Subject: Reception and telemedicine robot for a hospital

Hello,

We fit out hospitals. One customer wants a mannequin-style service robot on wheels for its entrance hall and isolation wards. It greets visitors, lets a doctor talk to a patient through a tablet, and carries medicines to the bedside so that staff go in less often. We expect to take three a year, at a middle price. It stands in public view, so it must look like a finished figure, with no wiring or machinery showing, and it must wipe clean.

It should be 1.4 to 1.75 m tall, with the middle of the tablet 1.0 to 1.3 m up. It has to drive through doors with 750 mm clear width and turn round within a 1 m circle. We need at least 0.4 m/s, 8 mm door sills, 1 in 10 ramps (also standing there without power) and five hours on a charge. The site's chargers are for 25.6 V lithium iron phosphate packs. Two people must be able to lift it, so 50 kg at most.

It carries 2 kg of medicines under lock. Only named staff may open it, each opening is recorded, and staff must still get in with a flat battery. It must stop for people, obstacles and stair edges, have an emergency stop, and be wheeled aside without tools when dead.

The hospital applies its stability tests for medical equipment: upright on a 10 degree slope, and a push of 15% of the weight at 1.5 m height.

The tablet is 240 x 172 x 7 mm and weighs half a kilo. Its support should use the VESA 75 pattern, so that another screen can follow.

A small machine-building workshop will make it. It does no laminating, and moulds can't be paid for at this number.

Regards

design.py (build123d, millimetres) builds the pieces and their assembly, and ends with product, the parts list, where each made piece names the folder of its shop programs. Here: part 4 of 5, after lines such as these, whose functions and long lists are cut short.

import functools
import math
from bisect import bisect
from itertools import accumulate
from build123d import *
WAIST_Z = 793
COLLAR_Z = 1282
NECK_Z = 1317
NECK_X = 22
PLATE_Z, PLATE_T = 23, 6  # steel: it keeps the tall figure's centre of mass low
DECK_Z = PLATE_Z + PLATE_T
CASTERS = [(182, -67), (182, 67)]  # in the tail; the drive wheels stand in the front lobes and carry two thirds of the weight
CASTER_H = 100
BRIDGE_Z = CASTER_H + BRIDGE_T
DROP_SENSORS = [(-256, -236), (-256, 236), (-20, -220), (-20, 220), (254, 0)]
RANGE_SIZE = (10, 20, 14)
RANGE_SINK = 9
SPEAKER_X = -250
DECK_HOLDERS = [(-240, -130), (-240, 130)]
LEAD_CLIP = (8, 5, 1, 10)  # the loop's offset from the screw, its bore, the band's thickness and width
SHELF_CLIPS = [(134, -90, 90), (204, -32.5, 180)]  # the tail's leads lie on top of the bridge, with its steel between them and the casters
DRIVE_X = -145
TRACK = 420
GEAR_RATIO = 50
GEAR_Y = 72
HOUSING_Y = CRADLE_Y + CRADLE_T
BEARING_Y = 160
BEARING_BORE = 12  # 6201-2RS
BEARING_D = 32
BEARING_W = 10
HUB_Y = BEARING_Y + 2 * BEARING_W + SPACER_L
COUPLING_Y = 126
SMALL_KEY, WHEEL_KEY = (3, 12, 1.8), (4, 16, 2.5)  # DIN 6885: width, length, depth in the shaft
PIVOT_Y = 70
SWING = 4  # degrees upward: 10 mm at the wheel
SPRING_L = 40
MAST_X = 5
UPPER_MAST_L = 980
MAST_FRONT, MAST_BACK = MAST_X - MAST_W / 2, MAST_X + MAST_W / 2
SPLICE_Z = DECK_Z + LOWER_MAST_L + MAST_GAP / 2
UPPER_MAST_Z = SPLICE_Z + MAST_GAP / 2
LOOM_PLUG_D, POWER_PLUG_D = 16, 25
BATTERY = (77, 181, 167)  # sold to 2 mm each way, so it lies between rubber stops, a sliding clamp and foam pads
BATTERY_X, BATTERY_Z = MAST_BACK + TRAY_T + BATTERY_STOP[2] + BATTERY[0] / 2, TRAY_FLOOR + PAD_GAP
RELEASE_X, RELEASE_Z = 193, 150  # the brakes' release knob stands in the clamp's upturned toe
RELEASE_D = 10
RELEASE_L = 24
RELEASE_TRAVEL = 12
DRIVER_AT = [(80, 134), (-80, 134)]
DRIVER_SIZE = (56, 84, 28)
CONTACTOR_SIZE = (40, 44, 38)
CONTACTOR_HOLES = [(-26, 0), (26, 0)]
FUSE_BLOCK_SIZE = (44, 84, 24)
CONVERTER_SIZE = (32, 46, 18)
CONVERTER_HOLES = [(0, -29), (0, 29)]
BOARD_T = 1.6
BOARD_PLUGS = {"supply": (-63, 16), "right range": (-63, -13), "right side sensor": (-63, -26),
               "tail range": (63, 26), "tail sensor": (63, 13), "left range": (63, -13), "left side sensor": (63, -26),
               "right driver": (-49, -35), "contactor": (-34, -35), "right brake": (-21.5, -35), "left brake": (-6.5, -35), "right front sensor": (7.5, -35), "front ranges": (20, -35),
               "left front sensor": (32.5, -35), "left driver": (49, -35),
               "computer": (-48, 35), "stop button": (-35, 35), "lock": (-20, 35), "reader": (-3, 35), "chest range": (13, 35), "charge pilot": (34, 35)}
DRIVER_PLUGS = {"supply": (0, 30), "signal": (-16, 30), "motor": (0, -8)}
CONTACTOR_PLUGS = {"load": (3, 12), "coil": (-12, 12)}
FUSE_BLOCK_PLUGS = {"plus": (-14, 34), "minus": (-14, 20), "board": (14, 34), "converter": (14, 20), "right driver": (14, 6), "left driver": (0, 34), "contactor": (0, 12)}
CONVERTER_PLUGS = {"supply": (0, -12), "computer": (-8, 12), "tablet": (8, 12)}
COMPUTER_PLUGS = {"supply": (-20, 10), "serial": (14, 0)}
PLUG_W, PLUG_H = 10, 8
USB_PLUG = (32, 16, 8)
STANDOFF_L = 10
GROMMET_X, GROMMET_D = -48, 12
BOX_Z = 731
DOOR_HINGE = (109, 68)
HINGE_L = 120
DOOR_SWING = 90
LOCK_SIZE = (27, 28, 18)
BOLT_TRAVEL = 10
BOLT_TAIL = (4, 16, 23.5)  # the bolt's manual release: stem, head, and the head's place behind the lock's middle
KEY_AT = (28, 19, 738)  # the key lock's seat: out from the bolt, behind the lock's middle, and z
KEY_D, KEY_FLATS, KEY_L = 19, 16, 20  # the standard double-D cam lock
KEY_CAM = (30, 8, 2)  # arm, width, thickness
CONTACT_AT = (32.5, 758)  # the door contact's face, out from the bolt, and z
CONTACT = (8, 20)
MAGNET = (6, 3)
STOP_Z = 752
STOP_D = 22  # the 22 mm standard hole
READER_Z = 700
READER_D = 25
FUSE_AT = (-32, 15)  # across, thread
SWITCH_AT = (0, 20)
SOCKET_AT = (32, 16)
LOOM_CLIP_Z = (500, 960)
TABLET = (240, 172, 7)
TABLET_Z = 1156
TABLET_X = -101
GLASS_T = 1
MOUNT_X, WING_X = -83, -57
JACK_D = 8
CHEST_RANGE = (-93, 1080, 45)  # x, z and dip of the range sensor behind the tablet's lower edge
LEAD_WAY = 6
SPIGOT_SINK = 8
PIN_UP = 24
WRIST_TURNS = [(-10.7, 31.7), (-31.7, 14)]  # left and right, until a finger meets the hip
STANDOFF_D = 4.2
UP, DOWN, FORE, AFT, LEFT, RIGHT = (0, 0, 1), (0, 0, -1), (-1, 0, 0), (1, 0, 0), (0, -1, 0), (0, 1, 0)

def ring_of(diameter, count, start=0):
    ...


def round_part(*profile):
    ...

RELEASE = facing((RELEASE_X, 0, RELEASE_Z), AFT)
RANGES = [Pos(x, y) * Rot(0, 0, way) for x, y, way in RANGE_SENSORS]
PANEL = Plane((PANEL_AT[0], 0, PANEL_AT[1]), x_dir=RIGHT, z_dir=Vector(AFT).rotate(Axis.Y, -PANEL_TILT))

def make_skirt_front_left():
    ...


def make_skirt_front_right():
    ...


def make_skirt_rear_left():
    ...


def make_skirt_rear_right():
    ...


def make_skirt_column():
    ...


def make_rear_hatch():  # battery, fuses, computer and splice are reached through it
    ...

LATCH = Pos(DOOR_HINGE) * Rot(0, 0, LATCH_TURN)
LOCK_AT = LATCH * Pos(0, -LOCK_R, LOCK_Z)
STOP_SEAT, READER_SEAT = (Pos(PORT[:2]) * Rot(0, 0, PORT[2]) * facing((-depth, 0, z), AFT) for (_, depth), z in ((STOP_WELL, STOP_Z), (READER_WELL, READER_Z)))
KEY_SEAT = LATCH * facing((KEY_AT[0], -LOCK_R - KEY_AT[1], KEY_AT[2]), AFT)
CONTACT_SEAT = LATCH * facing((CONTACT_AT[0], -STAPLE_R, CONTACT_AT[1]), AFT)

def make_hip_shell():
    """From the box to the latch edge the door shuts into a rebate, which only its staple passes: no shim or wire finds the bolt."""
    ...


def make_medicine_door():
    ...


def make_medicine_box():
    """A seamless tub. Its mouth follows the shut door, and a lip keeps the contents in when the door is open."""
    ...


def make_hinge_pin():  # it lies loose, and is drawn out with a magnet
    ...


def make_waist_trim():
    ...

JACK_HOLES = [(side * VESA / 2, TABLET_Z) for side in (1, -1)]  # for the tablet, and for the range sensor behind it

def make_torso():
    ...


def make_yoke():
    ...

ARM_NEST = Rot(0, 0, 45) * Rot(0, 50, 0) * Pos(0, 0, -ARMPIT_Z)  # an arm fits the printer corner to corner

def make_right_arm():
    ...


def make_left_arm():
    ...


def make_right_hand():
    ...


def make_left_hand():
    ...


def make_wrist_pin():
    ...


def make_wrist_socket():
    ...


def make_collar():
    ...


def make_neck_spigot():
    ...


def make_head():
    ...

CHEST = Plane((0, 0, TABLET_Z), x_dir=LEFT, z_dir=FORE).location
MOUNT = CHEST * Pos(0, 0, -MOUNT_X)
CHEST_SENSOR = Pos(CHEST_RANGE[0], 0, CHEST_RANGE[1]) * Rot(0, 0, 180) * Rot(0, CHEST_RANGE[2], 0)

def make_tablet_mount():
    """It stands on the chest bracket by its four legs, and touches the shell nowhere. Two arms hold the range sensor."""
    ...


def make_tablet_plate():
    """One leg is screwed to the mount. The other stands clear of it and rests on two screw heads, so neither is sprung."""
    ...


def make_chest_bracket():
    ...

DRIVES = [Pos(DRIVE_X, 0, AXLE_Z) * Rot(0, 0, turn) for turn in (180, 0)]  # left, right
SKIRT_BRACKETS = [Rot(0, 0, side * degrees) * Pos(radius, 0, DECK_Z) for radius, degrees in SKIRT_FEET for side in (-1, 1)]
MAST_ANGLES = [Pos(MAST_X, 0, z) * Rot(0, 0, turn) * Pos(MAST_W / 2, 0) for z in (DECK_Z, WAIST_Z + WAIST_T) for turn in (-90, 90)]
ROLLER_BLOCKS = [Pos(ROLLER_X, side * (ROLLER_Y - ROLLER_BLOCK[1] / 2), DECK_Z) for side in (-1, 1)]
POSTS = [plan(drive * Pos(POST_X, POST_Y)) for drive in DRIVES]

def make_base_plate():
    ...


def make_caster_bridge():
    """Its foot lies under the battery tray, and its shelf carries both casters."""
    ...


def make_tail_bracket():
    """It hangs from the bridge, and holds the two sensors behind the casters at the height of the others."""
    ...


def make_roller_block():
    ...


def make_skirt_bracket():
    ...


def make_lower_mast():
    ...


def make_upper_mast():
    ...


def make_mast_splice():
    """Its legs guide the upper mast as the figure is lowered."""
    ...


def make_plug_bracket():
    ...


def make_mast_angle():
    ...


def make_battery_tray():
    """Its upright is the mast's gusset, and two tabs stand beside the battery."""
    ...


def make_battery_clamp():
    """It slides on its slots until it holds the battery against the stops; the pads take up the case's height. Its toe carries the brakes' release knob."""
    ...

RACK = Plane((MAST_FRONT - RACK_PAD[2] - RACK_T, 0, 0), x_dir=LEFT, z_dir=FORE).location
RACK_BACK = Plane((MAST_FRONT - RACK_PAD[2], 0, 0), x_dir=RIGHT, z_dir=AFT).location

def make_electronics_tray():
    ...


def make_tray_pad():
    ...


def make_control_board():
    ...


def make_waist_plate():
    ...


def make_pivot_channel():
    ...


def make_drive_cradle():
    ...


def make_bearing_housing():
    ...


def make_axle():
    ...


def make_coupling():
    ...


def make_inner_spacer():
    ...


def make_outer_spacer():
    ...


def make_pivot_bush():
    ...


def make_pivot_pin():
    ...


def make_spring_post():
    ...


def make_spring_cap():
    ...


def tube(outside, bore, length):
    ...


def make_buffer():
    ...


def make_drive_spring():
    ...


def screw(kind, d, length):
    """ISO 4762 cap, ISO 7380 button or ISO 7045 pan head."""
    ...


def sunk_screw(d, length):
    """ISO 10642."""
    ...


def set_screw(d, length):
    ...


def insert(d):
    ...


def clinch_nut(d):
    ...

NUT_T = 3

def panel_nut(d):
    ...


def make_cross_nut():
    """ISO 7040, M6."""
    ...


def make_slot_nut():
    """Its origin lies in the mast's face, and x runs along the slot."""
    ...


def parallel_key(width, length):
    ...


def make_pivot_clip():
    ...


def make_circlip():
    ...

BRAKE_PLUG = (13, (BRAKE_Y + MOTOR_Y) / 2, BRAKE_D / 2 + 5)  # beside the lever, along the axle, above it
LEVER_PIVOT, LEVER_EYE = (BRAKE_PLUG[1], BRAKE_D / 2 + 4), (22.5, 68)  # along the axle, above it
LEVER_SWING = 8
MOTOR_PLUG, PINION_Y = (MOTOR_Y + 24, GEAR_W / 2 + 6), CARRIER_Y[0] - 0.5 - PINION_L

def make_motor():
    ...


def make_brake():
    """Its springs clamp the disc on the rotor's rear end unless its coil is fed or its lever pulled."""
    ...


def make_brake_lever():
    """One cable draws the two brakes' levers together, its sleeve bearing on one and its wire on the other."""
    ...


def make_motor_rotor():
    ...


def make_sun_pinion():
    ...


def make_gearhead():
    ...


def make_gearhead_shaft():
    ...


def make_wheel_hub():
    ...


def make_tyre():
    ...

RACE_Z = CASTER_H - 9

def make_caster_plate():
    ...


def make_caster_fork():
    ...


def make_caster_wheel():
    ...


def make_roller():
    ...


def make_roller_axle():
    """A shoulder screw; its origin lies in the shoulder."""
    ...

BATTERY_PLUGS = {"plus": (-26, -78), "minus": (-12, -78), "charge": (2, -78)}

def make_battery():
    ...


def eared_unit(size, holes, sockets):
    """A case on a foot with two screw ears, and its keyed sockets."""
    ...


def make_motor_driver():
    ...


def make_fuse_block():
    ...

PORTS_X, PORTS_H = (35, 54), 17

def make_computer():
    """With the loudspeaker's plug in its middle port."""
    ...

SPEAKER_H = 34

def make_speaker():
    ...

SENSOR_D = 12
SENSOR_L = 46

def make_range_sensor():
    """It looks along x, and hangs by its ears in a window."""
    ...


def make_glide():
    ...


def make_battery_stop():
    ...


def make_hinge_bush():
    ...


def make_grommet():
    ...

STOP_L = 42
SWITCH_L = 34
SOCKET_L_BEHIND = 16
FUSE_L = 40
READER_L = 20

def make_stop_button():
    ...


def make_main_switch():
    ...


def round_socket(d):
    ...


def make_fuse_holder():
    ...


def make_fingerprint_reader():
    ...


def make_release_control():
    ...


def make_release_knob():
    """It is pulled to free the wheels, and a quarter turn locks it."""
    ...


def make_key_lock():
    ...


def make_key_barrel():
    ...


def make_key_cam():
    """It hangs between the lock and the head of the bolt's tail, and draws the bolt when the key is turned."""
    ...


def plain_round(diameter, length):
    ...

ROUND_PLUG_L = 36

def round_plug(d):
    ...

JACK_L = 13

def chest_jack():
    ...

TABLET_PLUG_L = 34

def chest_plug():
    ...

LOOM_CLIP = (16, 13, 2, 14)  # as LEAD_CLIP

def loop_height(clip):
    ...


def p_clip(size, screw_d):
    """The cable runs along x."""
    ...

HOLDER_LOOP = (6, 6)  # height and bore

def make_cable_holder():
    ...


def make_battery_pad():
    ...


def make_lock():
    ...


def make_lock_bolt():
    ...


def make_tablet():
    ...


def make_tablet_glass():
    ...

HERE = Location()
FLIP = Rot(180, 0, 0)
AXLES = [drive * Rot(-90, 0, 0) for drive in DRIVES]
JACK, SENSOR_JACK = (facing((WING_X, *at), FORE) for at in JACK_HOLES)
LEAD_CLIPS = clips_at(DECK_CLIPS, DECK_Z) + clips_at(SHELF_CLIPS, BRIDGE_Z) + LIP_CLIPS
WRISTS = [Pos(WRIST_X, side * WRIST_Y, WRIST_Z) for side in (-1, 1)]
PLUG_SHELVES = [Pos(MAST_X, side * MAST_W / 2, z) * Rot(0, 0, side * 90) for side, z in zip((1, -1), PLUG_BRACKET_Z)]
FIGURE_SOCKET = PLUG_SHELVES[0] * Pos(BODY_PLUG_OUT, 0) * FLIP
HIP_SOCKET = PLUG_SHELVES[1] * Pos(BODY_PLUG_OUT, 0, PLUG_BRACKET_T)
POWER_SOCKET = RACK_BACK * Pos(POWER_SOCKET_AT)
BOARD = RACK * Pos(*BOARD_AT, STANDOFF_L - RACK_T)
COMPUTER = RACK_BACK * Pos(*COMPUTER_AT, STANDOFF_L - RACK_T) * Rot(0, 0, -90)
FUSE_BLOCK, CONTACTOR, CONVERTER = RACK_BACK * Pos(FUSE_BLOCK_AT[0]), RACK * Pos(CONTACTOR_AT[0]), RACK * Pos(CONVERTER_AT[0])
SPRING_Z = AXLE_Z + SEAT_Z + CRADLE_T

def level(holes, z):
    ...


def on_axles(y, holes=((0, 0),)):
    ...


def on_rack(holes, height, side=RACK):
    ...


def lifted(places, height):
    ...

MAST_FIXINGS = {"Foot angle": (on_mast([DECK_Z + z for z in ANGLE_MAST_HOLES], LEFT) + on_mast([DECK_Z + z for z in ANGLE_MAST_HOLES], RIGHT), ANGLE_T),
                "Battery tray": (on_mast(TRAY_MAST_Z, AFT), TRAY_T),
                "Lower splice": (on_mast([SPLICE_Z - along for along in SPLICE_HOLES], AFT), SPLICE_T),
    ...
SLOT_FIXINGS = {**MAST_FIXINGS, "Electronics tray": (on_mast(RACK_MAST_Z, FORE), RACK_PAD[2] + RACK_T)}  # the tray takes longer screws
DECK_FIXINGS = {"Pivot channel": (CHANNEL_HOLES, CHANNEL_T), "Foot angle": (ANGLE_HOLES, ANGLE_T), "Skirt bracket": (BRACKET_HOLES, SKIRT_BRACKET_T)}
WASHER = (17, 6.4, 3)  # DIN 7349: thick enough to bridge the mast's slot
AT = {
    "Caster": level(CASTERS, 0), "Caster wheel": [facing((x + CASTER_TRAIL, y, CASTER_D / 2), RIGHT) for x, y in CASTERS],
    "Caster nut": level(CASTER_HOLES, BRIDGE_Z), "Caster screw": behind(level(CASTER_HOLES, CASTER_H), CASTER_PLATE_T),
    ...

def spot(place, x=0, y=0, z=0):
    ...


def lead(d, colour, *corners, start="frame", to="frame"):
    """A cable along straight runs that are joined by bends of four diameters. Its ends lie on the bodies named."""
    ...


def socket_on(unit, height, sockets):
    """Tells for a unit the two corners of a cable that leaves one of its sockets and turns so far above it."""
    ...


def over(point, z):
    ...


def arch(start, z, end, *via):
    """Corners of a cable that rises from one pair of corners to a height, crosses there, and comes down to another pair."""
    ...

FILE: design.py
def wiring():
    board, computer = socket_on(BOARD, BOARD_T, BOARD_PLUGS), socket_on(COMPUTER, BOARD_T + PLUG_H, COMPUTER_PLUGS)
    fuses, converter, contactor = (socket_on(unit, size[2] + PLUG_H, sockets) for unit, size, sockets in (
        (FUSE_BLOCK, FUSE_BLOCK_SIZE, FUSE_BLOCK_PLUGS), (CONVERTER, CONVERTER_SIZE, CONVERTER_PLUGS), (CONTACTOR, CONTACTOR_SIZE, CONTACTOR_PLUGS)))
    drivers = [socket_on(place, DRIVER_SIZE[2] + PLUG_H, DRIVER_PLUGS) for place in on_rack(DRIVER_AT, 0)]
    plus, minus, charge = ((BATTERY_X + u, v, BATTERY_Z + BATTERY[2] + PLUG_H) for u, v in BATTERY_PLUGS.values())
    power_socket = socket_on(POWER_SOCKET * FLIP, SOCKET_L_BEHIND, dict(zip(("pilot", "charge", "battery", "block"), ring_of(12, 4, 45))))
    power_plug = socket_on(POWER_SOCKET, ROUND_PLUG_L, dict(zip(("fuse", "switch", "charge"), ring_of(9, 3, 90))))
    figure_plug = sorted((spot(FIGURE_SOCKET, u, v, ROUND_PLUG_L) for u, v in ring_of(6, 5, 45)), key=sum, reverse=True)
    hip_plug = [spot(HIP_SOCKET, u, v, ROUND_PLUG_L) for u, v in ring_of(5, 4)]
    panel = PANEL.location
    ranges = [[spot(sensor, 0, way * 4, RANGE_SIZE[2] - RANGE_SINK) for way in (-1, 1)] for sensor in lifted(RANGES, DECK_Z)]
    drops = [(x, y, PLATE_Z - 2 + SENSOR_L) for x, y in DROP_SENSORS]
    deck_z, eyes = DECK_Z + HOLDER_LOOP[0], [spot(drive, 0, *LEVER_EYE) for drive in DRIVES]

    def clip(k, shift=0, out=0):
        return [(MAST_FRONT - loop_height(LOOM_CLIP) - out, LOOM_CLIP[0] + shift, LOOM_CLIP_Z[k] + rise) for rise in (-40, 40)]

    def clipped(k, place, *runs):
        """Corners in line with a P-clip's loop, so far along it. A pair of leads takes the places -1 and 1."""
        return [spot(LEAD_CLIPS[k], run, LEAD_CLIP[0] + place * LEAD_CLIP[1] / 4, loop_height(LEAD_CLIP)) for run in runs]

    def behind_unit(seat, length, turn):
        return [spot(seat, z=-length - turn), spot(seat, z=-length)]

    def to_figure(start, k):
        """Over the tray's edge and down to the figure's plug, in a loop that lets it be drawn off."""
        y, x = 70 + 4 * k, 40 + 4 * k
        return [*start, over(start[1], 306 + 4 * (k % 3)), *([(-34 - 4 * k, y, 306 + 4 * k)] if k < 4 else []), (x, y, 306 + 4 * (k % 3)), (x, y, 226 - 4 * k), over(figure_plug[k], 226 - 4 * k), figure_plug[k]]

    def from_hatch(start, name, k):
        """A hanging loop lets the hatch come 200 mm away before it is unplugged."""
        y = -62 - 5 * k
        return [*start, (172 + 5 * k, -40 + 8 * k, 135 - 6 * k), (172 + 5 * k, y - 12, 135 - 6 * k), (122, y - 18, 135 - 6 * k), (122, y - 12, 225 - 7 * k), *power_plug(name, 50)[::-1]]

    def to_tail(name, place):
        """By the tray's left lip to the top of the bridge, and along it in two clips."""
        return [*board(name, 22 + 3 * place), *clipped(4, place, -30, 30), *clipped(2, place, 3 * place - 24, SHELF_CLIPS[1][1] - SHELF_CLIPS[0][1] + place * LEAD_CLIP[1] / 4), *clipped(3, -place, -9)]

    cables = [
        # Supply
        lead(3.5, "red", *arch([plus], 308, power_socket("battery", 16))),
        lead(3.5, "red", *from_hatch(behind_unit(panel * Pos(FUSE_AT[0], 0), FUSE_L, 20)[::-1], "fuse", 0)),
        lead(3.5, "red", spot(panel, FUSE_AT[0] + 6.5, 0, -28), spot(panel, SWITCH_AT[0] - 9, 0, -28)),
        lead(3.5, "red", *from_hatch(behind_unit(panel * Pos(SWITCH_AT[0], 0), SWITCH_L, 18)[::-1], "switch", 1)),
        lead(4, "black", *from_hatch([*behind_unit(panel * Pos(SOCKET_AT[0], 0), SOCKET_L_BEHIND, 34)[::-1], (124, -8, 134)], "charge", 2)),
        lead(3.5, "red", *arch(power_socket("block", 16), 304, fuses("plus", 15))),
        lead(3.5, "black", minus, over(minus, fuses("minus", 0)[0][2]), *fuses("minus", 22)[::-1]),
        lead(3.5, "black", *arch(power_socket("charge", 22), 314, [charge])),
        lead(2.5, "grey", *power_socket("pilot", 30), *board("charge pilot", 34)[::-1]),
        lead(5.5, "red", *arch(fuses("contactor", 34), 338, contactor("load", 44), (-40, -48))),
        lead(2.5, "yellow", *board("contactor", 48), *contactor("coil", 12)[::-1]),
        lead(3.5, "red", *arch(fuses("board", 15), 322, board("supply", 42), (-60, -34))),
        lead(3.5, "red", *arch(fuses("converter", 21), 327, converter("supply", 26), (-67, -34))),
        lead(4.5, "red", *arch(fuses("left driver", 19), 320, drivers[0]("supply", 24))),
        lead(4.5, "red", *arch(fuses("right driver", 28), 332, drivers[1]("supply", 26), (-76, -34))),
        lead(3.5, "black", *arch(converter("computer", 15), 304, computer("supply", 15))),
        lead(3, "grey", *arch(board("computer", 14), 304, computer("serial", 24), (-36, 88))),
        lead(3, "black", *(spot(COMPUTER, PORTS_X[1] + USB_PLUG[0] + run, 0, PORTS_H - USB_PLUG[2] / 2) for run in (0, 24)), (10, 140, 125), (-60, 140, 125), (-90, 125, 170), (-200, 30, 150), (SPEAKER_X, 0, 110),
             (SPEAKER_X, 0, DECK_Z + SPEAKER_H)),
        # Figure
        *(lead(3, colour, *to_figure(start, k)) for k, (colour, start) in enumerate((("yellow", board("stop button", 20)), ("black", board("lock", 25)), ("grey", board("reader", 30)),
                                                                                     ("grey", board("chest range", 40)), ("black", converter("tablet", 13))))),
        lead(5.5, "grey", *behind_unit(FIGURE_SOCKET * Pos(-2.5, 0), SOCKET_L_BEHIND, 70)[::-1], *clip(0, -2.5), (-30, -34, 595), *behind_unit(HIP_SOCKET, SOCKET_L_BEHIND, 40)),
        *(lead(d, colour, *behind_unit(FIGURE_SOCKET * Pos(3, -out), SOCKET_L_BEHIND, 80)[::-1], *clip(0, 3, out), *((GROMMET_X - out, 0, WAIST_Z + rise) for rise in (-60, 60)), *clip(1, 0, out),
               (-24 - 3 * max(out, 0), y, z - 80), *behind_unit(jack, JACK_L, 20)) for d, colour, out, jack, (y, z) in zip((3.5, 3), ("black", "grey"), (-1.6, 1.8), (JACK, SENSOR_JACK), JACK_HOLES)),
        lead(2.5, "grey", spot(SENSOR_JACK, -2, 4.5, TABLET_PLUG_L - 5), (MOUNT_X - LEAD_WAY / 2, 0, TABLET_Z - 14), (MOUNT_X - LEAD_WAY / 2, 0, CHEST_RANGE[1] + 7), spot(CHEST_SENSOR, -RANGE_SIZE[0] / 2)),
        lead(3, "black", spot(JACK, 0, -5, TABLET_PLUG_L - 5), (-86, 20, TABLET_Z), (-86, 20, TABLET_Z + 24), (-86, -24, TABLET_Z + 24), (-87, -24, TABLET_Z), (-88, 0, TABLET_Z), (TABLET_X, 0, TABLET_Z)),
        lead(3, "black", *arch([hip_plug[0]], 748, [spot(LOCK_AT, -6, 0, LOCK_SIZE[2])], (12, -80))),
        lead(1.5, "yellow", hip_plug[3], over(hip_plug[3], CONTACT_AT[1] + 2), (10, -68, CONTACT_AT[1] + 2), *behind_unit(CONTACT_SEAT * Pos(2, 0), CONTACT[1], 14)),
        lead(1.5, "yellow", *behind_unit(CONTACT_SEAT * Pos(-2, 0), CONTACT[1], 12)[::-1], *(spot(LOCK_AT, 0, 8, LOCK_SIZE[2] + rise) for rise in (14, 0))),
        lead(3, "yellow", hip_plug[1], over(hip_plug[1], 760), (-40, -40, 760), (-40, 50, STOP_Z), *behind_unit(STOP_SEAT, STOP_L, 28)),
        lead(3, "grey", hip_plug[2], over(hip_plug[2], 752), (-34, -36, 745), (-34, 44, READER_Z), *behind_unit(READER_SEAT, READER_L, 55)),
        # Sensors
        lead(2.5, "grey", *board("front ranges", 110), (-215, -20, 160), (DECK_HOLDERS[0][0] - 1.3, -70, deck_z), (DECK_HOLDERS[0][0] - 1.3, -150, deck_z), (-270, -175, 55), over(ranges[0][1], 55), ranges[0][1]),
        lead(2.5, "grey", *arch([ranges[0][0]], 48, [ranges[1][1]], (-306, -30))), lead(2.5, "grey", *arch([ranges[1][0]], 48, [ranges[2][1]], (-306, 30))),
        lead(2.5, "grey", *to_tail("tail sensor", -1), (242, -22, 106), over(drops[4], 76), drops[4]),
        lead(2.5, "grey", *to_tail("tail range", 1), (240, -14, 110), (262, -14, 72), over(ranges[4][0], 44), ranges[4][0]),
        # The brakes' release cable: its sleeve, long enough for the battery clamp to be laid aside, and its wire
        lead(5, "black", *behind_unit(RELEASE, RELEASE_L, 22)[::-1], (RELEASE_X - RELEASE_L - 22, 112, RELEASE_Z), *clipped(5, 0, -40, 40), (DRIVE_X, 90, eyes[1][2]), eyes[1],
             start="release knob", to="right brake lever"),
        lead(1.5, "grey", *eyes[::-1], start="right brake lever", to="left brake lever"),
    ]
    for k, (side, name) in enumerate(((-1, "left"), (1, "right"))):
        motor, brake, (x, y) = spot(DRIVES[k], side * 8, MOTOR_PLUG[0], MOTOR_PLUG[1] - 4), spot(DRIVES[k], *BRAKE_PLUG), DECK_HOLDERS[k]
        flank = ranges[3 + 2 * k][k]
        cables += [
            lead(3, "grey", *board(f"{name} driver", 40), *drivers[k]("signal", 13)[::-1]),
            lead(5.5, "black", *drivers[k]("motor", 30), (-104, motor[1], 122), (-122, *motor[1:]), motor, to=f"{name} cradle"),
            lead(3, "yellow", *board(f"{name} brake", 80 + 10 * k), (brake[0] - 8 * (1 - k), brake[1], 165), over(brake, 125), brake, to=f"{name} cradle"),
            lead(2.5, "grey", *board(f"{name} front sensor", 105), (-210, side * 30, 160), (x + 1.3, side * 70, deck_z), (x + 1.3, y + side * 30, deck_z), (x - 8, side * 200, 80), over(drops[k], 80), drops[k]),
            lead(2.5, "grey", *board(f"{name} side sensor", 36), (-50, side * 150, 170), *clipped(k, side, -22, 16), (drops[k + 2][0], side * 196, 85), over(drops[k + 2], 85), drops[k + 2]),
            lead(2.5, "grey", *board(f"{name} range", 31), (-45, side * 150, 180), *clipped(k, -side, -22, 16), (0, side * 200, 56), over(flank, 56), flank),
        ]
    return cables


if __name__ == "__main__":
    assembly = Compound(children=[
        Pos(0, 0, PLATE_Z) * make_base_plate(),  # Base plate-1
        *[place * make_glide() for place in AT["Glide"]],  # Glide
        *[place * make_roller_block() for place in ROLLER_BLOCKS],  # Roller block
        *[place * screw("cap", 5, 30) for place in AT["Roller screw"]],  # Roller screw
        *[place * make_roller() for place in AT["Roller"]],  # Roller
        *[place * make_roller_axle() for place in AT["Roller axle"]],  # Roller axle
        HERE * make_caster_bridge(),  # Caster bridge-1
        *[place * screw("button", 5, 12) for place in AT["Bridge screw"]],  # Bridge screw
        HERE * make_tail_bracket(),  # Tail bracket-1
        *[place * screw("button", 5, 8) for place in AT["Tail screw"]],  # Tail screw
        *[place * clinch_nut(6) for place in AT["Caster nut"]],  # Caster nut
        *[place * make_caster_plate() for place in AT["Caster"]],  # Caster plate
        *[place * make_caster_fork() for place in AT["Caster"]],  # Caster fork
        *[place * make_caster_wheel() for place in AT["Caster wheel"]],  # Caster wheel
        *[place * screw("button", 6, 12) for place in AT["Caster screw"]],  # Caster screw
        *[place * screw("button", 5, 8) for place in AT["Deck screw"]],  # Deck screw
        Pos(DRIVE_X, 0, DECK_Z) * make_pivot_channel(),  # Pivot channel-1
        *[place * make_drive_cradle() for place in DRIVES],  # Drive cradle
        *[place * make_pivot_bush() for place in AT["Pivot bush"]],  # Pivot bush
        *[place * make_pivot_pin() for place in AT["Pivot pin"]],  # Pivot pin
        *[place * make_pivot_clip() for place in AT["Pivot clip"]],  # Pivot clip
        *[place * make_motor() for place in AXLES],  # Motor
        *[place * make_brake() for place in AXLES],  # Brake
        *[place * make_brake_lever() for place in AXLES],  # Brake lever
        *[place * make_motor_rotor() for place in AXLES],  # Motor rotor
        *[place * screw("cap", 5, 16) for place in AT["Motor screw"]],  # Motor screw
        *[place * make_sun_pinion() for place in on_axles(PINION_Y)],  # Sun pinion
        *[place * make_gearhead() for place in AXLES],  # Gearhead
        *[place * make_gearhead_shaft() for place in AXLES],  # Gearhead shaft
        *[place * screw("cap", 5, 12) for place in AT["Gearhead screw"]],  # Gearhead screw
        *[place * parallel_key(*SMALL_KEY[:2]) for place in AT["Gearhead key"]],  # Gearhead key
        *[place * make_coupling() for place in on_axles(COUPLING_Y)],  # Coupling
        *[place * set_screw(4, 5) for place in AT["Coupling screw"]],  # Coupling screw
        *[place * make_axle() for place in AXLES],  # Axle
        *[place * parallel_key(*SMALL_KEY[:2]) for place in AT["Axle key"]],  # Axle key
        *[place * tube(18.4, BEARING_BORE, BEARING_W) for place in AT["Bearing"]],  # Bearing inner ring
        *[place * tube(BEARING_D, 19, BEARING_W) for place in AT["Bearing"]],  # Bearing outer ring
        *[place * make_inner_spacer() for place in on_axles(BEARING_Y + BEARING_W)],  # Inner spacer
        *[place * make_outer_spacer() for place in on_axles(BEARING_Y + BEARING_W)],  # Outer spacer
        *[place * make_bearing_housing() for place in on_axles(HOUSING_Y)],  # Bearing housing
        *[place * make_circlip() for place in on_axles(HUB_Y)],  # Circlip
        *[place * sunk_screw(4, 12) for place in AT["Housing screw"]],  # Housing screw
        *[place * parallel_key(*WHEEL_KEY[:2]) for place in AT["Wheel key"]],  # Wheel key
        *[place * make_wheel_hub() for place in AXLES],  # Wheel hub
        *[place * make_tyre() for place in AXLES],  # Tyre
        *[place * tube(20, 5.3, 2) for place in AT["Wheel washer"]],  # Wheel washer
        *[place * screw("cap", 5, 12) for place in AT["Wheel screw"]],  # Wheel screw
        *[place * make_spring_post() for place in level(POSTS, DECK_Z)],  # Spring post
        *[place * screw("button", 6, 16) for place in AT["Post screw"]],  # Post screw
        *[place * make_buffer() for place in AT["Buffer"]],  # Buffer
        *[place * make_drive_spring() for place in level(POSTS, SPRING_Z)],  # Drive spring
        *[place * make_spring_cap() for place in AT["Spring cap"]],  # Spring cap
        *[place * screw("cap", 5, 45) for place in AT["Cap screw"]],  # Cap screw
        *[place * round_part((0, 0), (SENSOR_D, 0), (SENSOR_D, SENSOR_L - 6), (8, SENSOR_L), (0, SENSOR_L)) for place in AT["Drop sensor"]],  # Drop sensor
        *[place * panel_nut(SENSOR_D) for place in AT["Sensor nut"]],  # Sensor nut
        *[place * make_range_sensor() for place in AT["Range sensor"]],  # Range sensor
        *[place * screw("pan", 3, 8) for place in AT["Range screw"]],  # Range screw
        Pos(SPEAKER_X, 0, DECK_Z) * make_speaker(),  # Speaker-1
        *[place * screw("button", 4, 8) for place in AT["Speaker screw"]],  # Speaker screw
        *[place * make_cable_holder() for place in AT["Cable holder"]],  # Cable holder
        *[place * p_clip(LEAD_CLIP, 4) for place in AT["Lead clip"]],  # Lead clip
        *[place * screw("button", 4, 6) for place in AT["Clip screw"]],  # Clip screw
        Pos(MAST_X, 0, DECK_Z) * make_lower_mast(),  # Lower mast-1
        Pos(MAST_X, 0, UPPER_MAST_Z) * make_upper_mast(),  # Upper mast-1
        Plane((MAST_BACK, 0, SPLICE_Z), x_dir=RIGHT, z_dir=AFT).location * make_mast_splice(),  # Mast splice-1
        *[place * make_plug_bracket() for place in PLUG_SHELVES],  # Plug bracket
        *[place * screw("button", 8, 25) for place in AT["Mast foot screw"]],  # Mast foot screw
        *[place * make_mast_angle() for place in MAST_ANGLES],  # Mast angle
        *[place * make_slot_nut() for place in AT["Slot nut"]],  # Slot nut
        *[place * screw("button", 6, 12) for place in AT["Mast screw"]],  # Mast screw
        *[place * screw("cap", 6, 55) for place in AT["Cross bolt"]],  # Cross bolt
        *[place * tube(*WASHER) for place in AT["Cross washer"]],  # Cross washer
        *[place * make_cross_nut() for place in AT["Cross nut"]],  # Cross nut
        *[place * p_clip(LOOM_CLIP, 6) for place in AT["Loom clip"]],  # Loom clip
        HERE * make_battery_tray(),  # Battery tray-1
        Pos(BATTERY_X, 0, BATTERY_Z) * make_battery(),  # Battery-1
        *[place * make_battery_stop() for place in AT["Battery stop"]],  # Battery stop
        HERE * make_battery_clamp(),  # Battery clamp-1
        *[place * make_battery_pad() for place in AT["Battery pad"]],  # Battery pad
        *[place * screw("button", 5, 8) for place in AT["Clamp screw"]],  # Clamp screw
        RELEASE * make_release_control(),  # Release control-1
        RELEASE * make_release_knob(),  # Release knob-1
        *[place * panel_nut(RELEASE_D) for place in AT["Release nut"]],  # Release nut
        RACK * make_electronics_tray(),  # Electronics tray-1
        RACK_BACK * make_tray_pad(),  # Tray pad-1
        *[place * screw("button", 6, 16) for place in AT["Tray screw"]],  # Tray screw
        *[place * clinch_nut(4) for place in AT["Tray nut"]],  # Tray nut
        *[place * make_motor_driver() for place in on_rack(DRIVER_AT, 0)],  # Motor driver
        CONTACTOR * eared_unit(CONTACTOR_SIZE, CONTACTOR_HOLES, CONTACTOR_PLUGS),  # Contactor-1
        FUSE_BLOCK * make_fuse_block(),  # Fuse block-1
        CONVERTER * eared_unit(CONVERTER_SIZE, CONVERTER_HOLES, CONVERTER_PLUGS),  # Converter-1
        *[place * screw("button", 4, 6) for place in AT["Unit screw"]],  # Unit screw
        *[place * tube(STANDOFF_D, 3, STANDOFF_L) for place in AT["Board standoff"]],  # Board standoff
        BOARD * make_control_board(),  # Control board-1
        *[place * screw("pan", 3, 6) for place in AT["Board screw"]],  # Board screw
        *[place * tube(STANDOFF_D, 2.5, STANDOFF_L) for place in AT["Computer standoff"]],  # Computer standoff
        COMPUTER * make_computer(),  # Computer-1
        *[place * screw("pan", 2.5, 6) for place in AT["Computer screw"]],  # Computer screw
        POWER_SOCKET * round_socket(POWER_PLUG_D),  # Power socket-1
        *[place * panel_nut(POWER_PLUG_D) for place in AT["Power nut"]],  # Power nut
        POWER_SOCKET * round_plug(POWER_PLUG_D),  # Power plug-1
        *[place * make_skirt_bracket() for place in SKIRT_BRACKETS],  # Skirt bracket
        HERE * make_skirt_front_left(),  # Skirt front left-1
        HERE * make_skirt_front_right(),  # Skirt front right-1
        HERE * make_skirt_rear_left(),  # Skirt rear left-1
        HERE * make_skirt_rear_right(),  # Skirt rear right-1
        HERE * make_skirt_column(),  # Skirt column-1
        HERE * make_rear_hatch(),  # Rear hatch-1
        *[place * insert(4) for place in AT["Hatch insert"]],  # Hatch insert
        *[place * screw("button", 4, 12) for place in AT["Hatch screw"]],  # Hatch screw
        *[place * make_stop_button() for place in AT["Stop button"]],  # Stop button
        *[place * panel_nut(STOP_D) for place in AT["Stop nut"]],  # Stop nut
        *[place * make_main_switch() for place in AT["Main switch"]],  # Main switch
        *[place * panel_nut(SWITCH_AT[1]) for place in AT["Switch nut"]],  # Switch nut
        *[place * make_fuse_holder() for place in AT["Fuse holder"]],  # Fuse holder
        *[place * panel_nut(FUSE_AT[1]) for place in AT["Fuse nut"]],  # Fuse nut
        *[place * round_socket(SOCKET_AT[1]) for place in AT["Charge socket"]],  # Charge socket
        *[place * round_socket(LOOM_PLUG_D) for place in AT["Loom socket"]],  # Loom socket
        *[place * panel_nut(LOOM_PLUG_D) for place in AT["Socket nut"]],  # Socket nut
        *[place * round_plug(LOOM_PLUG_D) for place in AT["Loom socket"]],  # Loom plug
        HERE * make_hip_shell(),  # Hip shell-1
        *[place * insert(5) for place in AT["Hip insert"]],  # Hip insert
        *[place * screw("button", 5, 12) for place in AT["Hip screw"]],  # Hip screw
        HERE * make_medicine_door(),  # Medicine door-1
        Pos(*DOOR_HINGE, WAIST_Z - HINGE_L) * make_hinge_pin(),  # Hinge pin-1
        *[place * make_hinge_bush() for place in AT["Hinge bush"]],  # Hinge bush
        LOCK_AT * make_lock(),  # Lock-1
        LOCK_AT * make_lock_bolt(),  # Lock bolt-1
        *[place * insert(3) for place in AT["Lock insert"]],  # Lock insert
        *[place * screw("pan", 3, 6) for place in AT["Lock screw"]],  # Lock screw
        KEY_SEAT * make_key_lock(),  # Key lock-1
        KEY_SEAT * make_key_barrel(),  # Key barrel-1
        *[place * panel_nut(KEY_D) for place in AT["Key nut"]],  # Key nut
        KEY_SEAT * make_key_cam(),  # Key cam-1
        *[place * screw("button", 4, 8) for place in AT["Key cam screw"]],  # Key cam screw
        *[place * plain_round(*CONTACT) for place in AT["Door contact"]],  # Door contact
        *[place * plain_round(*MAGNET) for place in AT["Door magnet"]],  # Door magnet
        HERE * make_medicine_box(),  # Medicine box-1
        HERE * make_waist_plate(),  # Waist plate-1
        Pos(GROMMET_X, 0, WAIST_Z) * make_grommet(),  # Grommet-1
        *[place * insert(5) for place in AT["Waist insert"]],  # Waist insert
        *[place * screw("button", 5, 10) for place in AT["Waist screw"]],  # Waist screw
        *[place * clinch_nut(5) for place in AT["Waist nut"]],  # Waist nut
        *[place * screw("button", 5, 8) for place in AT["Angle screw"]],  # Angle screw
        Pos(0, 0, WAIST_Z) * make_waist_trim(),  # Waist trim-1
        HERE * make_torso(),  # Torso-1
        *[place * screw("button", 5, 12) for place in AT["Torso screw"]],  # Torso screw
        *[place * make_fingerprint_reader() for place in AT["Fingerprint reader"]],  # Fingerprint reader
        *[place * panel_nut(READER_D) for place in AT["Reader nut"]],  # Reader nut
        HERE * make_yoke(),  # Yoke-1
        ARM_NEST.inverse() * make_left_arm(),  # Left arm-1
        ARM_NEST.inverse() * make_right_arm(),  # Right arm-1
        *[place * make_wrist_socket() for place in WRISTS],  # Wrist socket
        *[place * make_wrist_pin() for place in WRISTS],  # Wrist pin
        *[place * set_screw(4, 5) for place in AT["Wrist screw"]],  # Wrist screw
        HERE * make_left_hand(),  # Left hand-1
        HERE * make_right_hand(),  # Right hand-1
        CHEST * Pos(0, 0, -MAST_FRONT) * make_chest_bracket(),  # Chest bracket-1
        *[place * clinch_nut(4) for place in AT["Chest nut"]],  # Chest nut
        JACK * chest_jack(),  # Tablet jack-1
        SENSOR_JACK * chest_jack(),  # Sensor jack-1
        *[place * panel_nut(JACK_D) for place in AT["Jack nut"]],  # Jack nut
        JACK * chest_plug(),  # Tablet plug-1
        SENSOR_JACK * chest_plug(),  # Sensor plug-1
        MOUNT * make_tablet_mount(),  # Tablet mount-1
        *[place * screw("cap", 4, 35) for place in AT["Mount screw"]],  # Mount screw
        *[place * insert(4) for place in AT["Mount insert"]],  # Mount insert
        *[place * insert(3) for place in AT["Sensor insert"]],  # Sensor insert
        *[place * screw("pan", 3, 6) for place in AT["Sensor screw"]],  # Sensor screw
        CHEST * Pos(0, 0, -TABLET_X) * make_tablet_plate(),  # Tablet plate-1
        *[place * screw("button", 4, 8) for place in AT["Tablet screw"]],  # Tablet screw
        *[place * screw("cap", 4, 8) for place in AT["Tablet stud"]],  # Tablet stud
        CHEST * Pos(0, 0, -TABLET_X) * make_tablet(),  # Tablet-1
        CHEST * Pos(0, 0, TABLET[2] - GLASS_T - TABLET_X) * make_tablet_glass(),  # Tablet glass-1
        Pos(NECK_X, 0, COLLAR_Z) * make_collar(),  # Collar-1
        Pos(NECK_X, 0, NECK_Z - SPIGOT_SINK) * make_neck_spigot(),  # Neck spigot-1
        *[place * insert(4) for place in AT["Neck insert"]],  # Neck insert
        *[place * screw("cap", 4, 40) for place in AT["Neck screw"]],  # Neck screw
        HERE * make_head(),  # Head-1
        *[place * insert(5) for place in AT["Head insert"]],  # Head insert
        *[place * set_screw(5, 16) for place in AT["Head screw"]],  # Head screw
    ])

    def one(name, *numbers):
        return [f"{name}-{number}" for number in numbers]

    def every(name, share=0, shares=1):
        """All copies of a piece, or one of so many equal shares of them."""
        count = len(AT[name]) // shares
        return one(name, *range(share * count + 1, (share + 1) * count + 1))

    def for_part(name, fixings, part):
        """The copies of a fastener that hold that part."""
        owners = [owner for owner, (places, _) in fixings.items() for _ in places]
        return [f"{name}-{k + 1}" for k, owner in enumerate(owners) if owner == part]

    def put(copies, way=None, travel=30):
        return {"put": [copies] if isinstance(copies, str) else copies, **({"from": list(way), "travel": travel} if way else {})}

    def along_axis(copies, travel=30, sign=1):
        """Steps that bring copies in along their own axes."""
        ways = {}
        for copy in copies:
            name, _, number = copy.rpartition("-")
            ways.setdefault(tuple(round(v, 3) + 0 for v in Plane(AT[name][int(number) - 1]).z_dir * sign), []).append(copy)
        return [put(some, way, travel) for way, some in ways.items()]

    def group(name, *steps):
        return {"group": name, "steps": list(steps)}

    def to_mast(part):
        return along_axis(for_part("Mast screw", MAST_FIXINGS, part), 15)

    def to_deck(part):
        return put(for_part("Deck screw", DECK_FIXINGS, part), UP, 15)

    def made(name, material, finish, **more):
        return {name: {"folder": name.lower().replace(" ", "_"), "material": material, "finish": finish, **more}}

    def bought(what, finish, material, grams, **more):
        return {"bought": what, "finish": finish, "material": material, "grams": grams, **more}

    def thread(male, d, pitch, start, end, at=(0, 0)):
        return {"male": male, "d": d, "pitch": pitch, "from": [*at, start], "to": [*at, end]}

    def panel_unit(what, finish, grams, d, pitch=1, length=12, more=()):
        return bought(what, finish, "zinc" if finish == "nickel" else "PA6", grams, threads=[thread(True, d, pitch, 0, -length), *more])

    def nut(d, pitch=1):
        return bought(f"panel nut M{d}x{pitch}", "nickel", "brass", round(d / 4), threads=[thread(False, d, pitch, 0, NUT_T)])

    WHITE, BRONZE, BLACK = "#f1f0ea paint", "#8f7d5c paint", "black paint"
    MOTOR = "brushless motor 24 V 60 W 3.8 A, 3000 rpm, with Hall sensors and spring-applied brake 0.12 N m 24 V 0.2 A with release lever and its switch, 80 mm frame"
    GEARBOX = "planetary gearbox 50:1, 80 mm frame, keyed shaft 10"
    WHEEL, CASTER = "drive wheel 150 x 30, polyurethane tread, keyed bore 12", "swivel castor 75 x 25, plate 60 x 60, 60 kg"

    PULL, KEY = "turn-to-lock pull control M10 with Bowden cable, 12 mm stroke", "tubular cam lock 19 x 20, double-D, with two keys"
    LOCK, TABLET_UNIT = "solenoid cabinet lock 12 V 0.5 A, sprung bolt with manual release and bolt switch", "tablet 10 inch with camera, microphone, Wi-Fi and rear supply socket, 5 V 2 A"
    SIDES = ("left", "right")
    CASTER_NAMES = ("left caster", "right caster")
    # Screws that go into metal are set with medium threadlocker, the two in the wrists excepted
    STANDARD = {"ISO4762 M5x12": ["Gearhead screw", "Wheel screw"], "ISO7380 M6x16": ["Post screw", "Tray screw"], "ISO4762 M6x55": ["Cross bolt"], "ISO7040 M6": ["Cross nut"],
                "ISO4762 M5x16": ["Motor screw"], "ISO10642 M4x12": ["Housing screw"], "ISO7380 M5x8": ["Deck screw", "Angle screw", "Tail screw", "Clamp screw"], "ISO7380 M4x6": ["Unit screw", "Clip screw"],
                "ISO4762 M5x45": ["Cap screw"], "ISO7045 M3x8": ["Range screw"], "ISO7380 M4x8": ["Speaker screw", "Tablet screw", "Key cam screw"], "ISO7380 M8x25": ["Mast foot screw"],
                "ISO7380 M6x12": ["Mast screw", "Caster screw"], "ISO7045 M3x6": ["Board screw", "Lock screw", "Sensor screw"], "ISO7045 M2.5x6": ["Computer screw"], "ISO7380 M4x12": ["Hatch screw"],
                "ISO7380 M5x12": ["Hip screw", "Torso screw", "Bridge screw"], "ISO7380 M5x10": ["Waist screw"], "ISO4762 M4x35": ["Mount screw"], "ISO4762 M4x40": ["Neck screw"],
                "ISO4026 M4x5": ["Coupling screw", "Wrist screw"], "ISO4026 M5x16": ["Head screw"], "CLINCH M6": ["Caster nut"], "CLINCH M5": ["Waist nut"], "CLINCH M4": ["Tray nut", "Chest nut"],
                "INSERT M5x8": ["Hip insert", "Waist insert", "Head insert"], "INSERT M4x8": ["Hatch insert", "Mount insert", "Neck insert"],
                "INSERT M3x5": ["Lock insert", "Sensor insert"], "STANDOFF M3x10": ["Board standoff"], "STANDOFF M2.5x10": ["Computer standoff"], "DIN6799 7": ["Pivot clip"],
                "BEARING 6201": ["Bearing inner ring", "Bearing outer ring"], "FOOT 12x5": ["Battery stop"], "JACK 5.5x2.1": ["Tablet jack"],
                "ISO4762 M5x30": ["Roller screw"], "ISO4762 M4x8": ["Tablet stud"], "MAGNET 6x3": ["Door magnet"]}
    QUARTERS = ["Skirt front left-1", "Skirt front right-1", "Skirt rear left-1", "Skirt rear right-1"]
    PRESSED = {"Hip insert": "Skirt column-1", "Caster nut": "Caster bridge-1", "Waist insert": "Hip shell-1", "Lock insert": "Hip shell-1", "Mount insert": "Tablet mount-1", "Neck insert": "Yoke-1",
               "Head insert": "Head-1", "Tray nut": "Electronics tray-1", "Board standoff": "Electronics tray-1", "Computer standoff": "Electronics tray-1", "Waist nut": "Waist plate-1",
               "Chest nut": "Chest bracket-1", "Sensor insert": "Tablet mount-1"}

    bodies, joints, stops, springs, couples, drives = {"frame": ["Base plate-1"]}, [], [], [], [], []
    # Inserts are melted into the nylon and hold by their knurl; clinch nuts and standoffs are pressed until the sheet flows into their groove
    joins = [[copy, host, "press"] for name, host in PRESSED.items() for copy in every(name)] + [[copy, QUARTERS[2 + k], "press"] for k in (0, 1) for copy in every("Hatch insert", k, 2)]
    # Bonded shells are filled and faired first and painted as one; tablet, battery pads, battery stops and cable holders stick by adhesive tape
    joins += [[QUARTERS[a], QUARTERS[b], "glue"] for a, b in ((0, 1), (2, 3), (0, 2), (1, 3))] + [[quarter, "Skirt column-1", "glue"] for quarter in QUARTERS]
    joins += [["Yoke-1", "Torso-1", "glue"], ["Tablet-1", "Tablet plate-1", "glue"], ["Battery pad-1", "Battery clamp-1", "glue"]]
    joins += [[copy, "Battery tray-1", "glue"] for copy in every("Battery stop") + one("Battery pad", 2, 3)]
    joins += [[copy, "Base plate-1", "glue"] for copy in every("Cable holder")] + [["Door contact-1", "Hip shell-1", "glue"], ["Door magnet-1", "Medicine door-1", "glue"]]
    joins += [[copy, host, "glue"] for k, host in enumerate(("Medicine door-1", "Hip shell-1")) for copy in every("Hinge bush", k, 2)]

    casters = [[f"{piece}-{n}" for piece in ("Caster plate", "Caster fork", "Caster wheel")] for n in (1, 2)]
    for k, (name, (_, fork, wheel)) in enumerate(zip(CASTER_NAMES, casters)):
        bodies |= {f"{name} fork": [fork], f"{name} wheel": [wheel]}
        joints += [{"name": f"{name} swivel", "type": "hinge", "on": "frame", "moves": f"{name} fork", "at": [*CASTERS[k], RACE_Z], "axis": UP},
                   {"name": f"{name} wheel", "type": "hinge", "on": f"{name} fork", "moves": f"{name} wheel", "at": spot(AT["Caster wheel"][k]), "axis": LEFT}]
    order = [put("Base plate-1"), put(every("Glide"), DOWN, 15), put(every("Cable holder"), UP), put("Pivot channel-1", UP), to_deck("Pivot channel"),
             put(one("Spring post", 1, 2), UP), put(every("Post screw"), DOWN), put(one("Buffer", 1, 2), UP)]

    for k, side in enumerate(SIDES):
        n, out = k + 1, (LEFT, RIGHT)[k]
        inward = [-v for v in out]
        inner, outer, pair = one("Bearing inner ring", 2 * n - 1, 2 * n), one("Bearing outer ring", 2 * n - 1, 2 * n), (2 * n - 1, 2 * n)
        bodies[f"{side} cradle"] = [f"{piece}-{n}" for piece in ("Drive cradle", "Motor", "Brake", "Gearhead", "Bearing housing", "Outer spacer", "Circlip")] + outer + [
            copy for name in ("Pivot bush", "Motor screw", "Gearhead screw", "Housing screw") for copy in every(name, k, 2)]
        bodies[f"{side} wheel"] = [f"{piece}-{n}" for piece in ("Axle", "Gearhead shaft", "Gearhead key", "Coupling", "Coupling screw", "Axle key", "Inner spacer", "Wheel key", "Wheel hub", "Tyre",
                                                                 "Wheel washer", "Wheel screw")] + inner
        bodies |= {f"{side} rotor": [f"Motor rotor-{n}", f"Sun pinion-{n}"], f"{side} brake lever": [f"Brake lever-{n}"], f"{side} roller": [f"Roller-{n}"]}
        joints += [{"name": f"{side} suspension", "type": "hinge", "on": "frame", "moves": f"{side} cradle", "at": spot(DRIVES[k], 0, PIVOT_Y), "axis": (FORE, AFT)[k], "range": [0, SWING]},
                   {"name": f"{side} wheel", "type": "hinge", "on": f"{side} cradle", "moves": f"{side} wheel", "at": spot(DRIVES[k], 0, TRACK / 2), "axis": LEFT},
                   {"name": f"{side} rotor", "type": "hinge", "on": f"{side} cradle", "moves": f"{side} rotor", "at": spot(DRIVES[k], 0, GEAR_Y), "axis": LEFT},
                   {"name": f"{side} brake lever", "type": "hinge", "on": f"{side} cradle", "moves": f"{side} brake lever", "at": spot(DRIVES[k], 0, *LEVER_PIVOT), "axis": (FORE, AFT)[k],
                    "range": [0, LEVER_SWING]},
                   {"name": f"{side} roller", "type": "hinge", "on": "frame", "moves": f"{side} roller", "at": spot(AT["Roller"][k]), "axis": LEFT}]
        stops += [{"joint": f"{side} suspension", "at": at, "between": [f"Drive cradle-{n}", f"Buffer-{buffer}"]} for at, buffer in ((0, n), (SWING, n + 2))]
        springs.append({"copy": f"Drive spring-{n}", "from": [f"{side} cradle", [*POSTS[k], SPRING_Z]], "to": ["frame", [*POSTS[k], SPRING_Z + SPRING_L]]})
        couples.append({"follows": f"{side} rotor", "drive": f"{side} wheel", "ratio": GEAR_RATIO, "between": [f"Sun pinion-{n}", f"Gearhead shaft-{n}"], "unit": True})
        # 0.191 N m x 50 x 85% efficiency; the driver limits the current to 1.5 times rated.
        drives.append({"joint": f"{side} wheel", "by": [f"Motor-{n}", f"Motor rotor-{n}"], "rated": 8.1, "peak": 12, "speed": 360, "brake": True})
        joins += [[bush, f"Drive cradle-{n}", "press"] for bush in one("Pivot bush", *pair)] + [[ring, f"Axle-{n}", "press"] for ring in inner] + [[f"Sun pinion-{n}", f"Motor rotor-{n}", "glue"]]
        joins += [[f"Buffer-{n}", f"Spring post-{n}", "glue"], [f"Buffer-{n + 2}", f"Spring cap-{n}", "glue"], [f"Circlip-{n}", f"Bearing housing-{n}", "snap"]]
        order += [group(f"{side} axle", put(f"Axle-{n}"), put([inner[0], outer[0]], out, 70), put([f"Inner spacer-{n}", f"Outer spacer-{n}"], out, 60), put([inner[1], outer[1]], out, 50),
                        *along_axis([f"Axle key-{n}", f"Wheel key-{n}"], 10)),
                  group(f"{side} hub", put(f"Bearing housing-{n}"), put(f"@{side} axle", out, 60), put(f"Circlip-{n}", out, 40)),
                  group(f"{side} gearmotor", put([f"{piece}-{n}" for piece in ("Gearhead", "Gearhead shaft", "Sun pinion")]), put([f"{piece}-{n}" for piece in ("Motor", "Brake", "Brake lever", "Motor rotor")], inward, 20),
                        put(every("Motor screw", k, 2), inward, 65), *along_axis([f"Gearhead key-{n}"], 10), put(f"Coupling-{n}", out), *along_axis([f"Coupling screw-{n}"], 10)),
                  group(f"{side} drive", put(f"Drive cradle-{n}"), *along_axis(one("Pivot bush", *pair), 10, -1), put(f"@{side} hub", out, 70), *along_axis(every("Housing screw", k, 2), 15),
                        put(f"@{side} gearmotor", inward, 110), *along_axis(every("Gearhead screw", k, 2), 15),
                        put([f"Wheel hub-{n}", f"Tyre-{n}"], out, 40), put(f"Wheel washer-{n}", out, 10), put(f"Wheel screw-{n}", out, 15)),
                  put(f"@{side} drive", UP, 150), *along_axis(one("Pivot pin", *pair), 15, -1), put(one("Pivot clip", *pair), UP, 10),
                  group(f"{side} roller", put(f"Roller block-{n}"), put(f"Roller-{n}", out, 10), put(f"Roller axle-{n}", out, 35)),
                  put(f"@{side} roller", UP, 40), put(every("Roller screw", k, 2), UP, 35)]

        hand, arm = f"{side.title()} hand-1", f"{side.title()} arm-1"
        bodies[f"{side} hand"] = [hand, f"Wrist pin-{n}"]
        # A hand is posed with its set screw slack, and the screw is then tightened in the pin's groove.
        joints.append({"name": f"{side} wrist", "type": "hinge", "on": "frame", "moves": f"{side} hand", "at": spot(WRISTS[k]), "axis": UP, "range": list(WRIST_TURNS[k]),
                       "holds_by": [f"Wrist screw-{n}", f"Wrist pin-{n}"]})
        stops += [{"joint": f"{side} wrist", "at": at, "between": [hand, "Hip shell-1"]} for at in WRIST_TURNS[k]]
        joins += [[f"Wrist pin-{n}", hand, "glue"], [f"Wrist socket-{n}", arm, "glue"], [arm, "Torso-1", "glue"], [arm, "Yoke-1", "glue"]]

    bodies |= {"door": ["Medicine door-1", "Door magnet-1", *every("Hinge bush", 0, 2)], "bolt": ["Lock bolt-1"], "key": ["Key barrel-1", "Key cam-1", "Key cam screw-1"],
               "release knob": ["Release knob-1"]}
    draw = Plane(LATCH).y_dir * -BOLT_TRAVEL
    joints += [{"name": "lock bolt", "type": "slide", "on": "frame", "moves": "bolt", "at": spot(LOCK_AT, z=LOCK_SIZE[2] / 2), "axis": list(draw.normalized()), "range": [0, BOLT_TRAVEL]},
               {"name": "medicine door", "type": "hinge", "on": "frame", "moves": "door", "at": [*DOOR_HINGE, BOX_Z], "axis": UP, "range": [0, DOOR_SWING], "after": {"lock bolt": BOLT_TRAVEL},
                "holds_by": ["Lock bolt-1", "Medicine door-1"]}]
    stops += [{"joint": "lock bolt", "at": at, "between": ["Lock bolt-1", "Lock-1"]} for at in (0, BOLT_TRAVEL)]
    stops += [{"joint": "medicine door", "at": at, "between": ["Medicine door-1", "Hip shell-1"]} for at in (0, DOOR_SWING)]
    # The solenoid draws the bolt and the lock's own spring returns it; the door is pulled open and pushed shut by hand.
    drives.append({"joint": "lock bolt", "by": ["Lock-1", "Lock bolt-1"], "rated": 2, "peak": 5, "speed": 100})

    # Without power, the staff's key draws the bolt by its tail, and the knob in the hatch frees both wheels.
    key_out, key_turn = list(Plane(KEY_SEAT).z_dir), math.degrees(math.asin((BOLT_TAIL[2] + BOLT_TRAVEL - KEY_AT[1] - KEY_CAM[1] / 2) / KEY_CAM[0]))
    key_in = [-v for v in key_out]
    joints += [{"name": "key", "type": "hinge", "on": "frame", "moves": "key", "at": spot(KEY_SEAT), "axis": key_in, "range": [0, key_turn], "after": {"lock bolt": BOLT_TRAVEL},
                "holds_by": ["Key lock-1", "Key barrel-1"]},
               {"name": "brake release", "type": "slide", "on": "frame", "moves": "release knob", "at": spot(RELEASE), "axis": AFT, "range": [0, RELEASE_TRAVEL],
                "holds_by": ["Release control-1", "Release knob-1"]}]
    couples += [{"follows": "right brake lever", "drive": "brake release", "ratio": LEVER_SWING / RELEASE_TRAVEL, "cable": True},
                {"follows": "left brake lever", "drive": "right brake lever", "ratio": 1, "cable": True}]
    stops += [{"joint": "key", "at": key_turn, "between": ["Key cam-1", "Lock bolt-1"]}]
    stops += [{"joint": "brake release", "at": at, "between": ["Release knob-1", "Release control-1"]} for at in (0, RELEASE_TRAVEL)]

    def from_above(copy, depth):
        """Through the hip's mouth to the back of the key lock."""
        return {"put": [copy], "path": [[depth * v for v in key_in], [0, 0, 16], [-45, 35, 0], [0, 0, 90]]}

    def slot_nuts(part, way=UP):
        return put(for_part("Slot nut", SLOT_FIXINGS, part), way, UPPER_MAST_L)

    order += [
        *(group(f"{side} cap", put(f"Spring cap-{n}"), put(f"Buffer-{n + 2}", DOWN, 10)) for n, side in enumerate(SIDES, 1)),
        put(one("Drive spring", 1, 2), UP, 40), *(put(f"@{side} cap", UP, 40) for side in SIDES), put(every("Cap screw"), UP, 60),
        put("Lower mast-1", UP), put(every("Mast foot screw"), DOWN), slot_nuts("Foot angle"), put(one("Mast angle", 1, 2), UP), to_deck("Foot angle"), *to_mast("Foot angle"),
        group("casters", put("Caster bridge-1"), put(every("Caster nut"), UP, 10), put("Tail bracket-1", DOWN), put(every("Tail screw"), DOWN, 15),
              *(put(caster, DOWN, CASTER_H) for caster in casters), put(every("Caster screw"), DOWN, CASTER_H)),
        put("@casters", UP, 110), slot_nuts("Battery tray"), group("battery tray", put("Battery tray-1"), *along_axis(every("Battery stop"), 10, -1), put(one("Battery pad", 2, 3), UP, 10)),
        put("@battery tray", UP, 90), put(every("Bridge screw"), UP, 15), *to_mast("Battery tray"), slot_nuts("Lower splice"), put("Mast splice-1", AFT), *to_mast("Lower splice"),
        put(every("Drop sensor"), UP, 15), put(every("Sensor nut"), UP, 50), put(every("Range sensor")[:-1], UP, 20), put(every("Range screw"), UP, 15),
        put("Speaker-1", UP), put(every("Speaker screw"), UP, 15), put(one("Skirt bracket", 1, 2, 3, 4), UP), to_deck("Skirt bracket"),
        group("electronics", put("Electronics tray-1"), *along_axis(every("Tray nut"), 10), *along_axis(every("Board standoff") + every("Computer standoff"), 15, -1),
              put("Power socket-1", AFT), put("Power nut-1", FORE, 20), put(["Motor driver-1", "Motor driver-2", "Contactor-1", "Converter-1", "Control board-1"], FORE),
              put(["Fuse block-1", "Computer-1"], AFT), *along_axis(every("Unit screw") + every("Board screw") + every("Computer screw"), 15)),
        slot_nuts("Electronics tray"), put("Tray pad-1", FORE), {"put": ["@electronics"], "path": [[-4, 0, 0], [0, 0, 250]]}, put(every("Tray screw"), FORE, 20),
        *along_axis(every("Lead clip"), 10), *along_axis(every("Clip screw"), 10),

        group("front skirt", put(QUARTERS[0]), put(QUARTERS[1], RIGHT, 20)), group("rear skirt", put(QUARTERS[2]), put(QUARTERS[3], RIGHT, 20)),
        group("skirt", put("@front skirt"), put("@rear skirt", AFT, 20), put("Skirt column-1", UP, 20), *along_axis(every("Hip insert") + every("Hatch insert"), 12)),
        group("hip", put("Hip shell-1"), put(every("Waist insert") + every("Lock insert"), UP, 12), *along_axis(every("Hinge bush", 1, 2), 10),
              {"put": ["Lock-1", "Lock bolt-1"], "path": [[0, 0, 20], [0, 70, 0], [90, 0, 0]]}, put(every("Lock screw"), UP, 10),
              put(["Key lock-1", "Key barrel-1"], key_out, 45), from_above("Key nut-1", 22), from_above("Key cam-1", KEY_CAM[2] + 0.2), from_above("Key cam screw-1", 10), put("Door contact-1", key_out, 45),
              *along_axis(["Fingerprint reader-1"]), {"put": ["Reader nut-1"], "path": [list(Plane(READER_SEAT).z_dir * -60), [0, 0, 130]]},
              *along_axis(["Stop button-1"], 60), *along_axis(["Stop nut-1"], 45)),
        group("door", put("Medicine door-1"), *along_axis(every("Hinge bush", 0, 2), 15), *along_axis(["Door magnet-1"], 10, -1)),
        group("waist", put("Waist plate-1"), *along_axis(every("Waist nut"), 10), put("Grommet-1", UP, 10)),
        group("figure socket", put("Plug bracket-1"), put("Loom socket-1", DOWN), put("Socket nut-2", UP)),
        group("hip socket", put("Plug bracket-2"), put("Loom socket-2", UP), put("Socket nut-3", DOWN)),
        group("chest bracket", put("Chest bracket-1"), put(every("Chest nut"), AFT, 10), put(["Tablet jack-1", "Sensor jack-1"], FORE, 20), put(every("Jack nut"), AFT, 15)),
        # The mast's loom is laid here, in the open: from the figure's socket to the hip's socket and the two jacks on the chest bracket. The torso carries no lead.
        group("spine", put("Upper mast-1"), put(one("Mast angle", 3, 4), UP), put(every("Cross bolt", 0, 2), LEFT, 60), put(every("Cross nut", 0, 2), RIGHT, 15),
              put("@waist", DOWN, 600), put(every("Angle screw"), UP, 15),
              slot_nuts("Medicine box", DOWN), slot_nuts("Upper splice", DOWN), slot_nuts("Plug bracket", DOWN), put("@figure socket", RIGHT), put("@hip socket", LEFT), *to_mast("Plug bracket"),
              slot_nuts("Loom clip"), put(every("Loom clip"), FORE), *to_mast("Loom clip"),
              put("@chest bracket", FORE), put(every("Cross bolt", 1, 2), FORE, 60), put(every("Cross washer"), AFT, 15), put(every("Cross nut", 1, 2), AFT, 15)),
        group("torso", put("Torso-1"), put("Yoke-1", UP, 20), put(every("Neck insert"), UP, 12), put("Left arm-1", LEFT, 20), put("Right arm-1", RIGHT, 20), put(one("Wrist socket", 1, 2), DOWN)),
        group("mount", put("Tablet mount-1"), *along_axis(every("Mount insert") + every("Sensor insert"), 12), *along_axis(every("Range sensor")[-1:], 15), *along_axis(every("Sensor screw"), 10)),
        group("tablet", put("Tablet plate-1"), put(["Tablet-1", "Tablet glass-1"], FORE)),
        group("head", put("Head-1"), put("Head insert-1", AFT)),
        *(group(f"{side} hand", put(f"{side.title()} hand-1"), put(f"Wrist pin-{n}", UP)) for n, side in enumerate(SIDES, 1)),
        # The hip's plug is reached through the door's opening before the box goes in, and the two jacks through the mount.
        group("figure", put("@skirt"), put("@hip", UP), put(every("Hip screw"), UP, 15), put("@spine", UP, 580), put(every("Waist screw"), UP, 15),
              {"put": ["Loom plug-2"], "path": [[0, 0, 10], [35, 0, 0], [0, 40, 0], [120, 0, 0]]}, put("Medicine box-1", AFT, 110), put(for_part("Mast screw", MAST_FIXINGS, "Medicine box"), AFT, 130),
              {**put("@door", AFT, 70), "aside": {"Lock bolt-1": list(draw)}}, put("Hinge pin-1", UP, HINGE_L + 15),
              put("Waist trim-1", UP, 440), put("@torso", UP, 440), *along_axis(every("Torso screw"), 20),
              put("@mount", FORE, 40), put(every("Mount screw"), FORE, 50), put(["Tablet plug-1", "Sensor plug-1"], FORE, 55), put("@tablet", FORE), *along_axis(every("Tablet screw") + every("Tablet stud"), 12),
              put("Collar-1", UP), put("Neck spigot-1", UP), put(every("Neck screw"), UP, 50), put("@head", UP, 50), put("Head screw-1", AFT, 40),
              *({"put": [f"@{side} hand"], "path": [[0, 0, -PIN_UP - 3], [0, out, 0]]} for side, out in zip(SIDES, (-80, 80))), put(every("Wrist screw"), AFT, 40)),

        # Fuses, computer card and battery are changed through the hatch, which unplugs. The figure lifts off whole, after two screws and a plug there.
        put("@figure", UP, 320), *to_mast("Upper splice"), put("Loom plug-1", DOWN, 15),
        {"put": ["Battery-1"], "path": [[0, 0, BRIDGE_Z + 11 - BATTERY_Z], [103, 0, 0], [0, 0, 220]]},
        group("clamp", put("Battery clamp-1"), put("Battery pad-1", DOWN, 15), put(["Release control-1", "Release knob-1"], AFT), put("Release nut-1", FORE)),
        *({"put": copies, "path": [[0, 0, rise], [200, 0, 0]]} for copies, rise in ((["@clamp"], 40), (every("Clamp screw"), 75))),
        group("hatch", put("Rear hatch-1"), *along_axis(["Main switch-1", "Charge socket-1", "Fuse holder-1"], 60), *along_axis(["Switch nut-1", "Socket nut-1", "Fuse nut-1"], 45)),
        {"put": ["Power plug-1"], "path": [[60, 0, 0], [0, 40, 0], [200, 0, 0]]}, put("@hatch", AFT, 160), put(every("Hatch screw"), AFT, 40),
    ]

    product = {
        "name": "Mannequin-style telemedicine and reception robot",
        "yearly": 3,
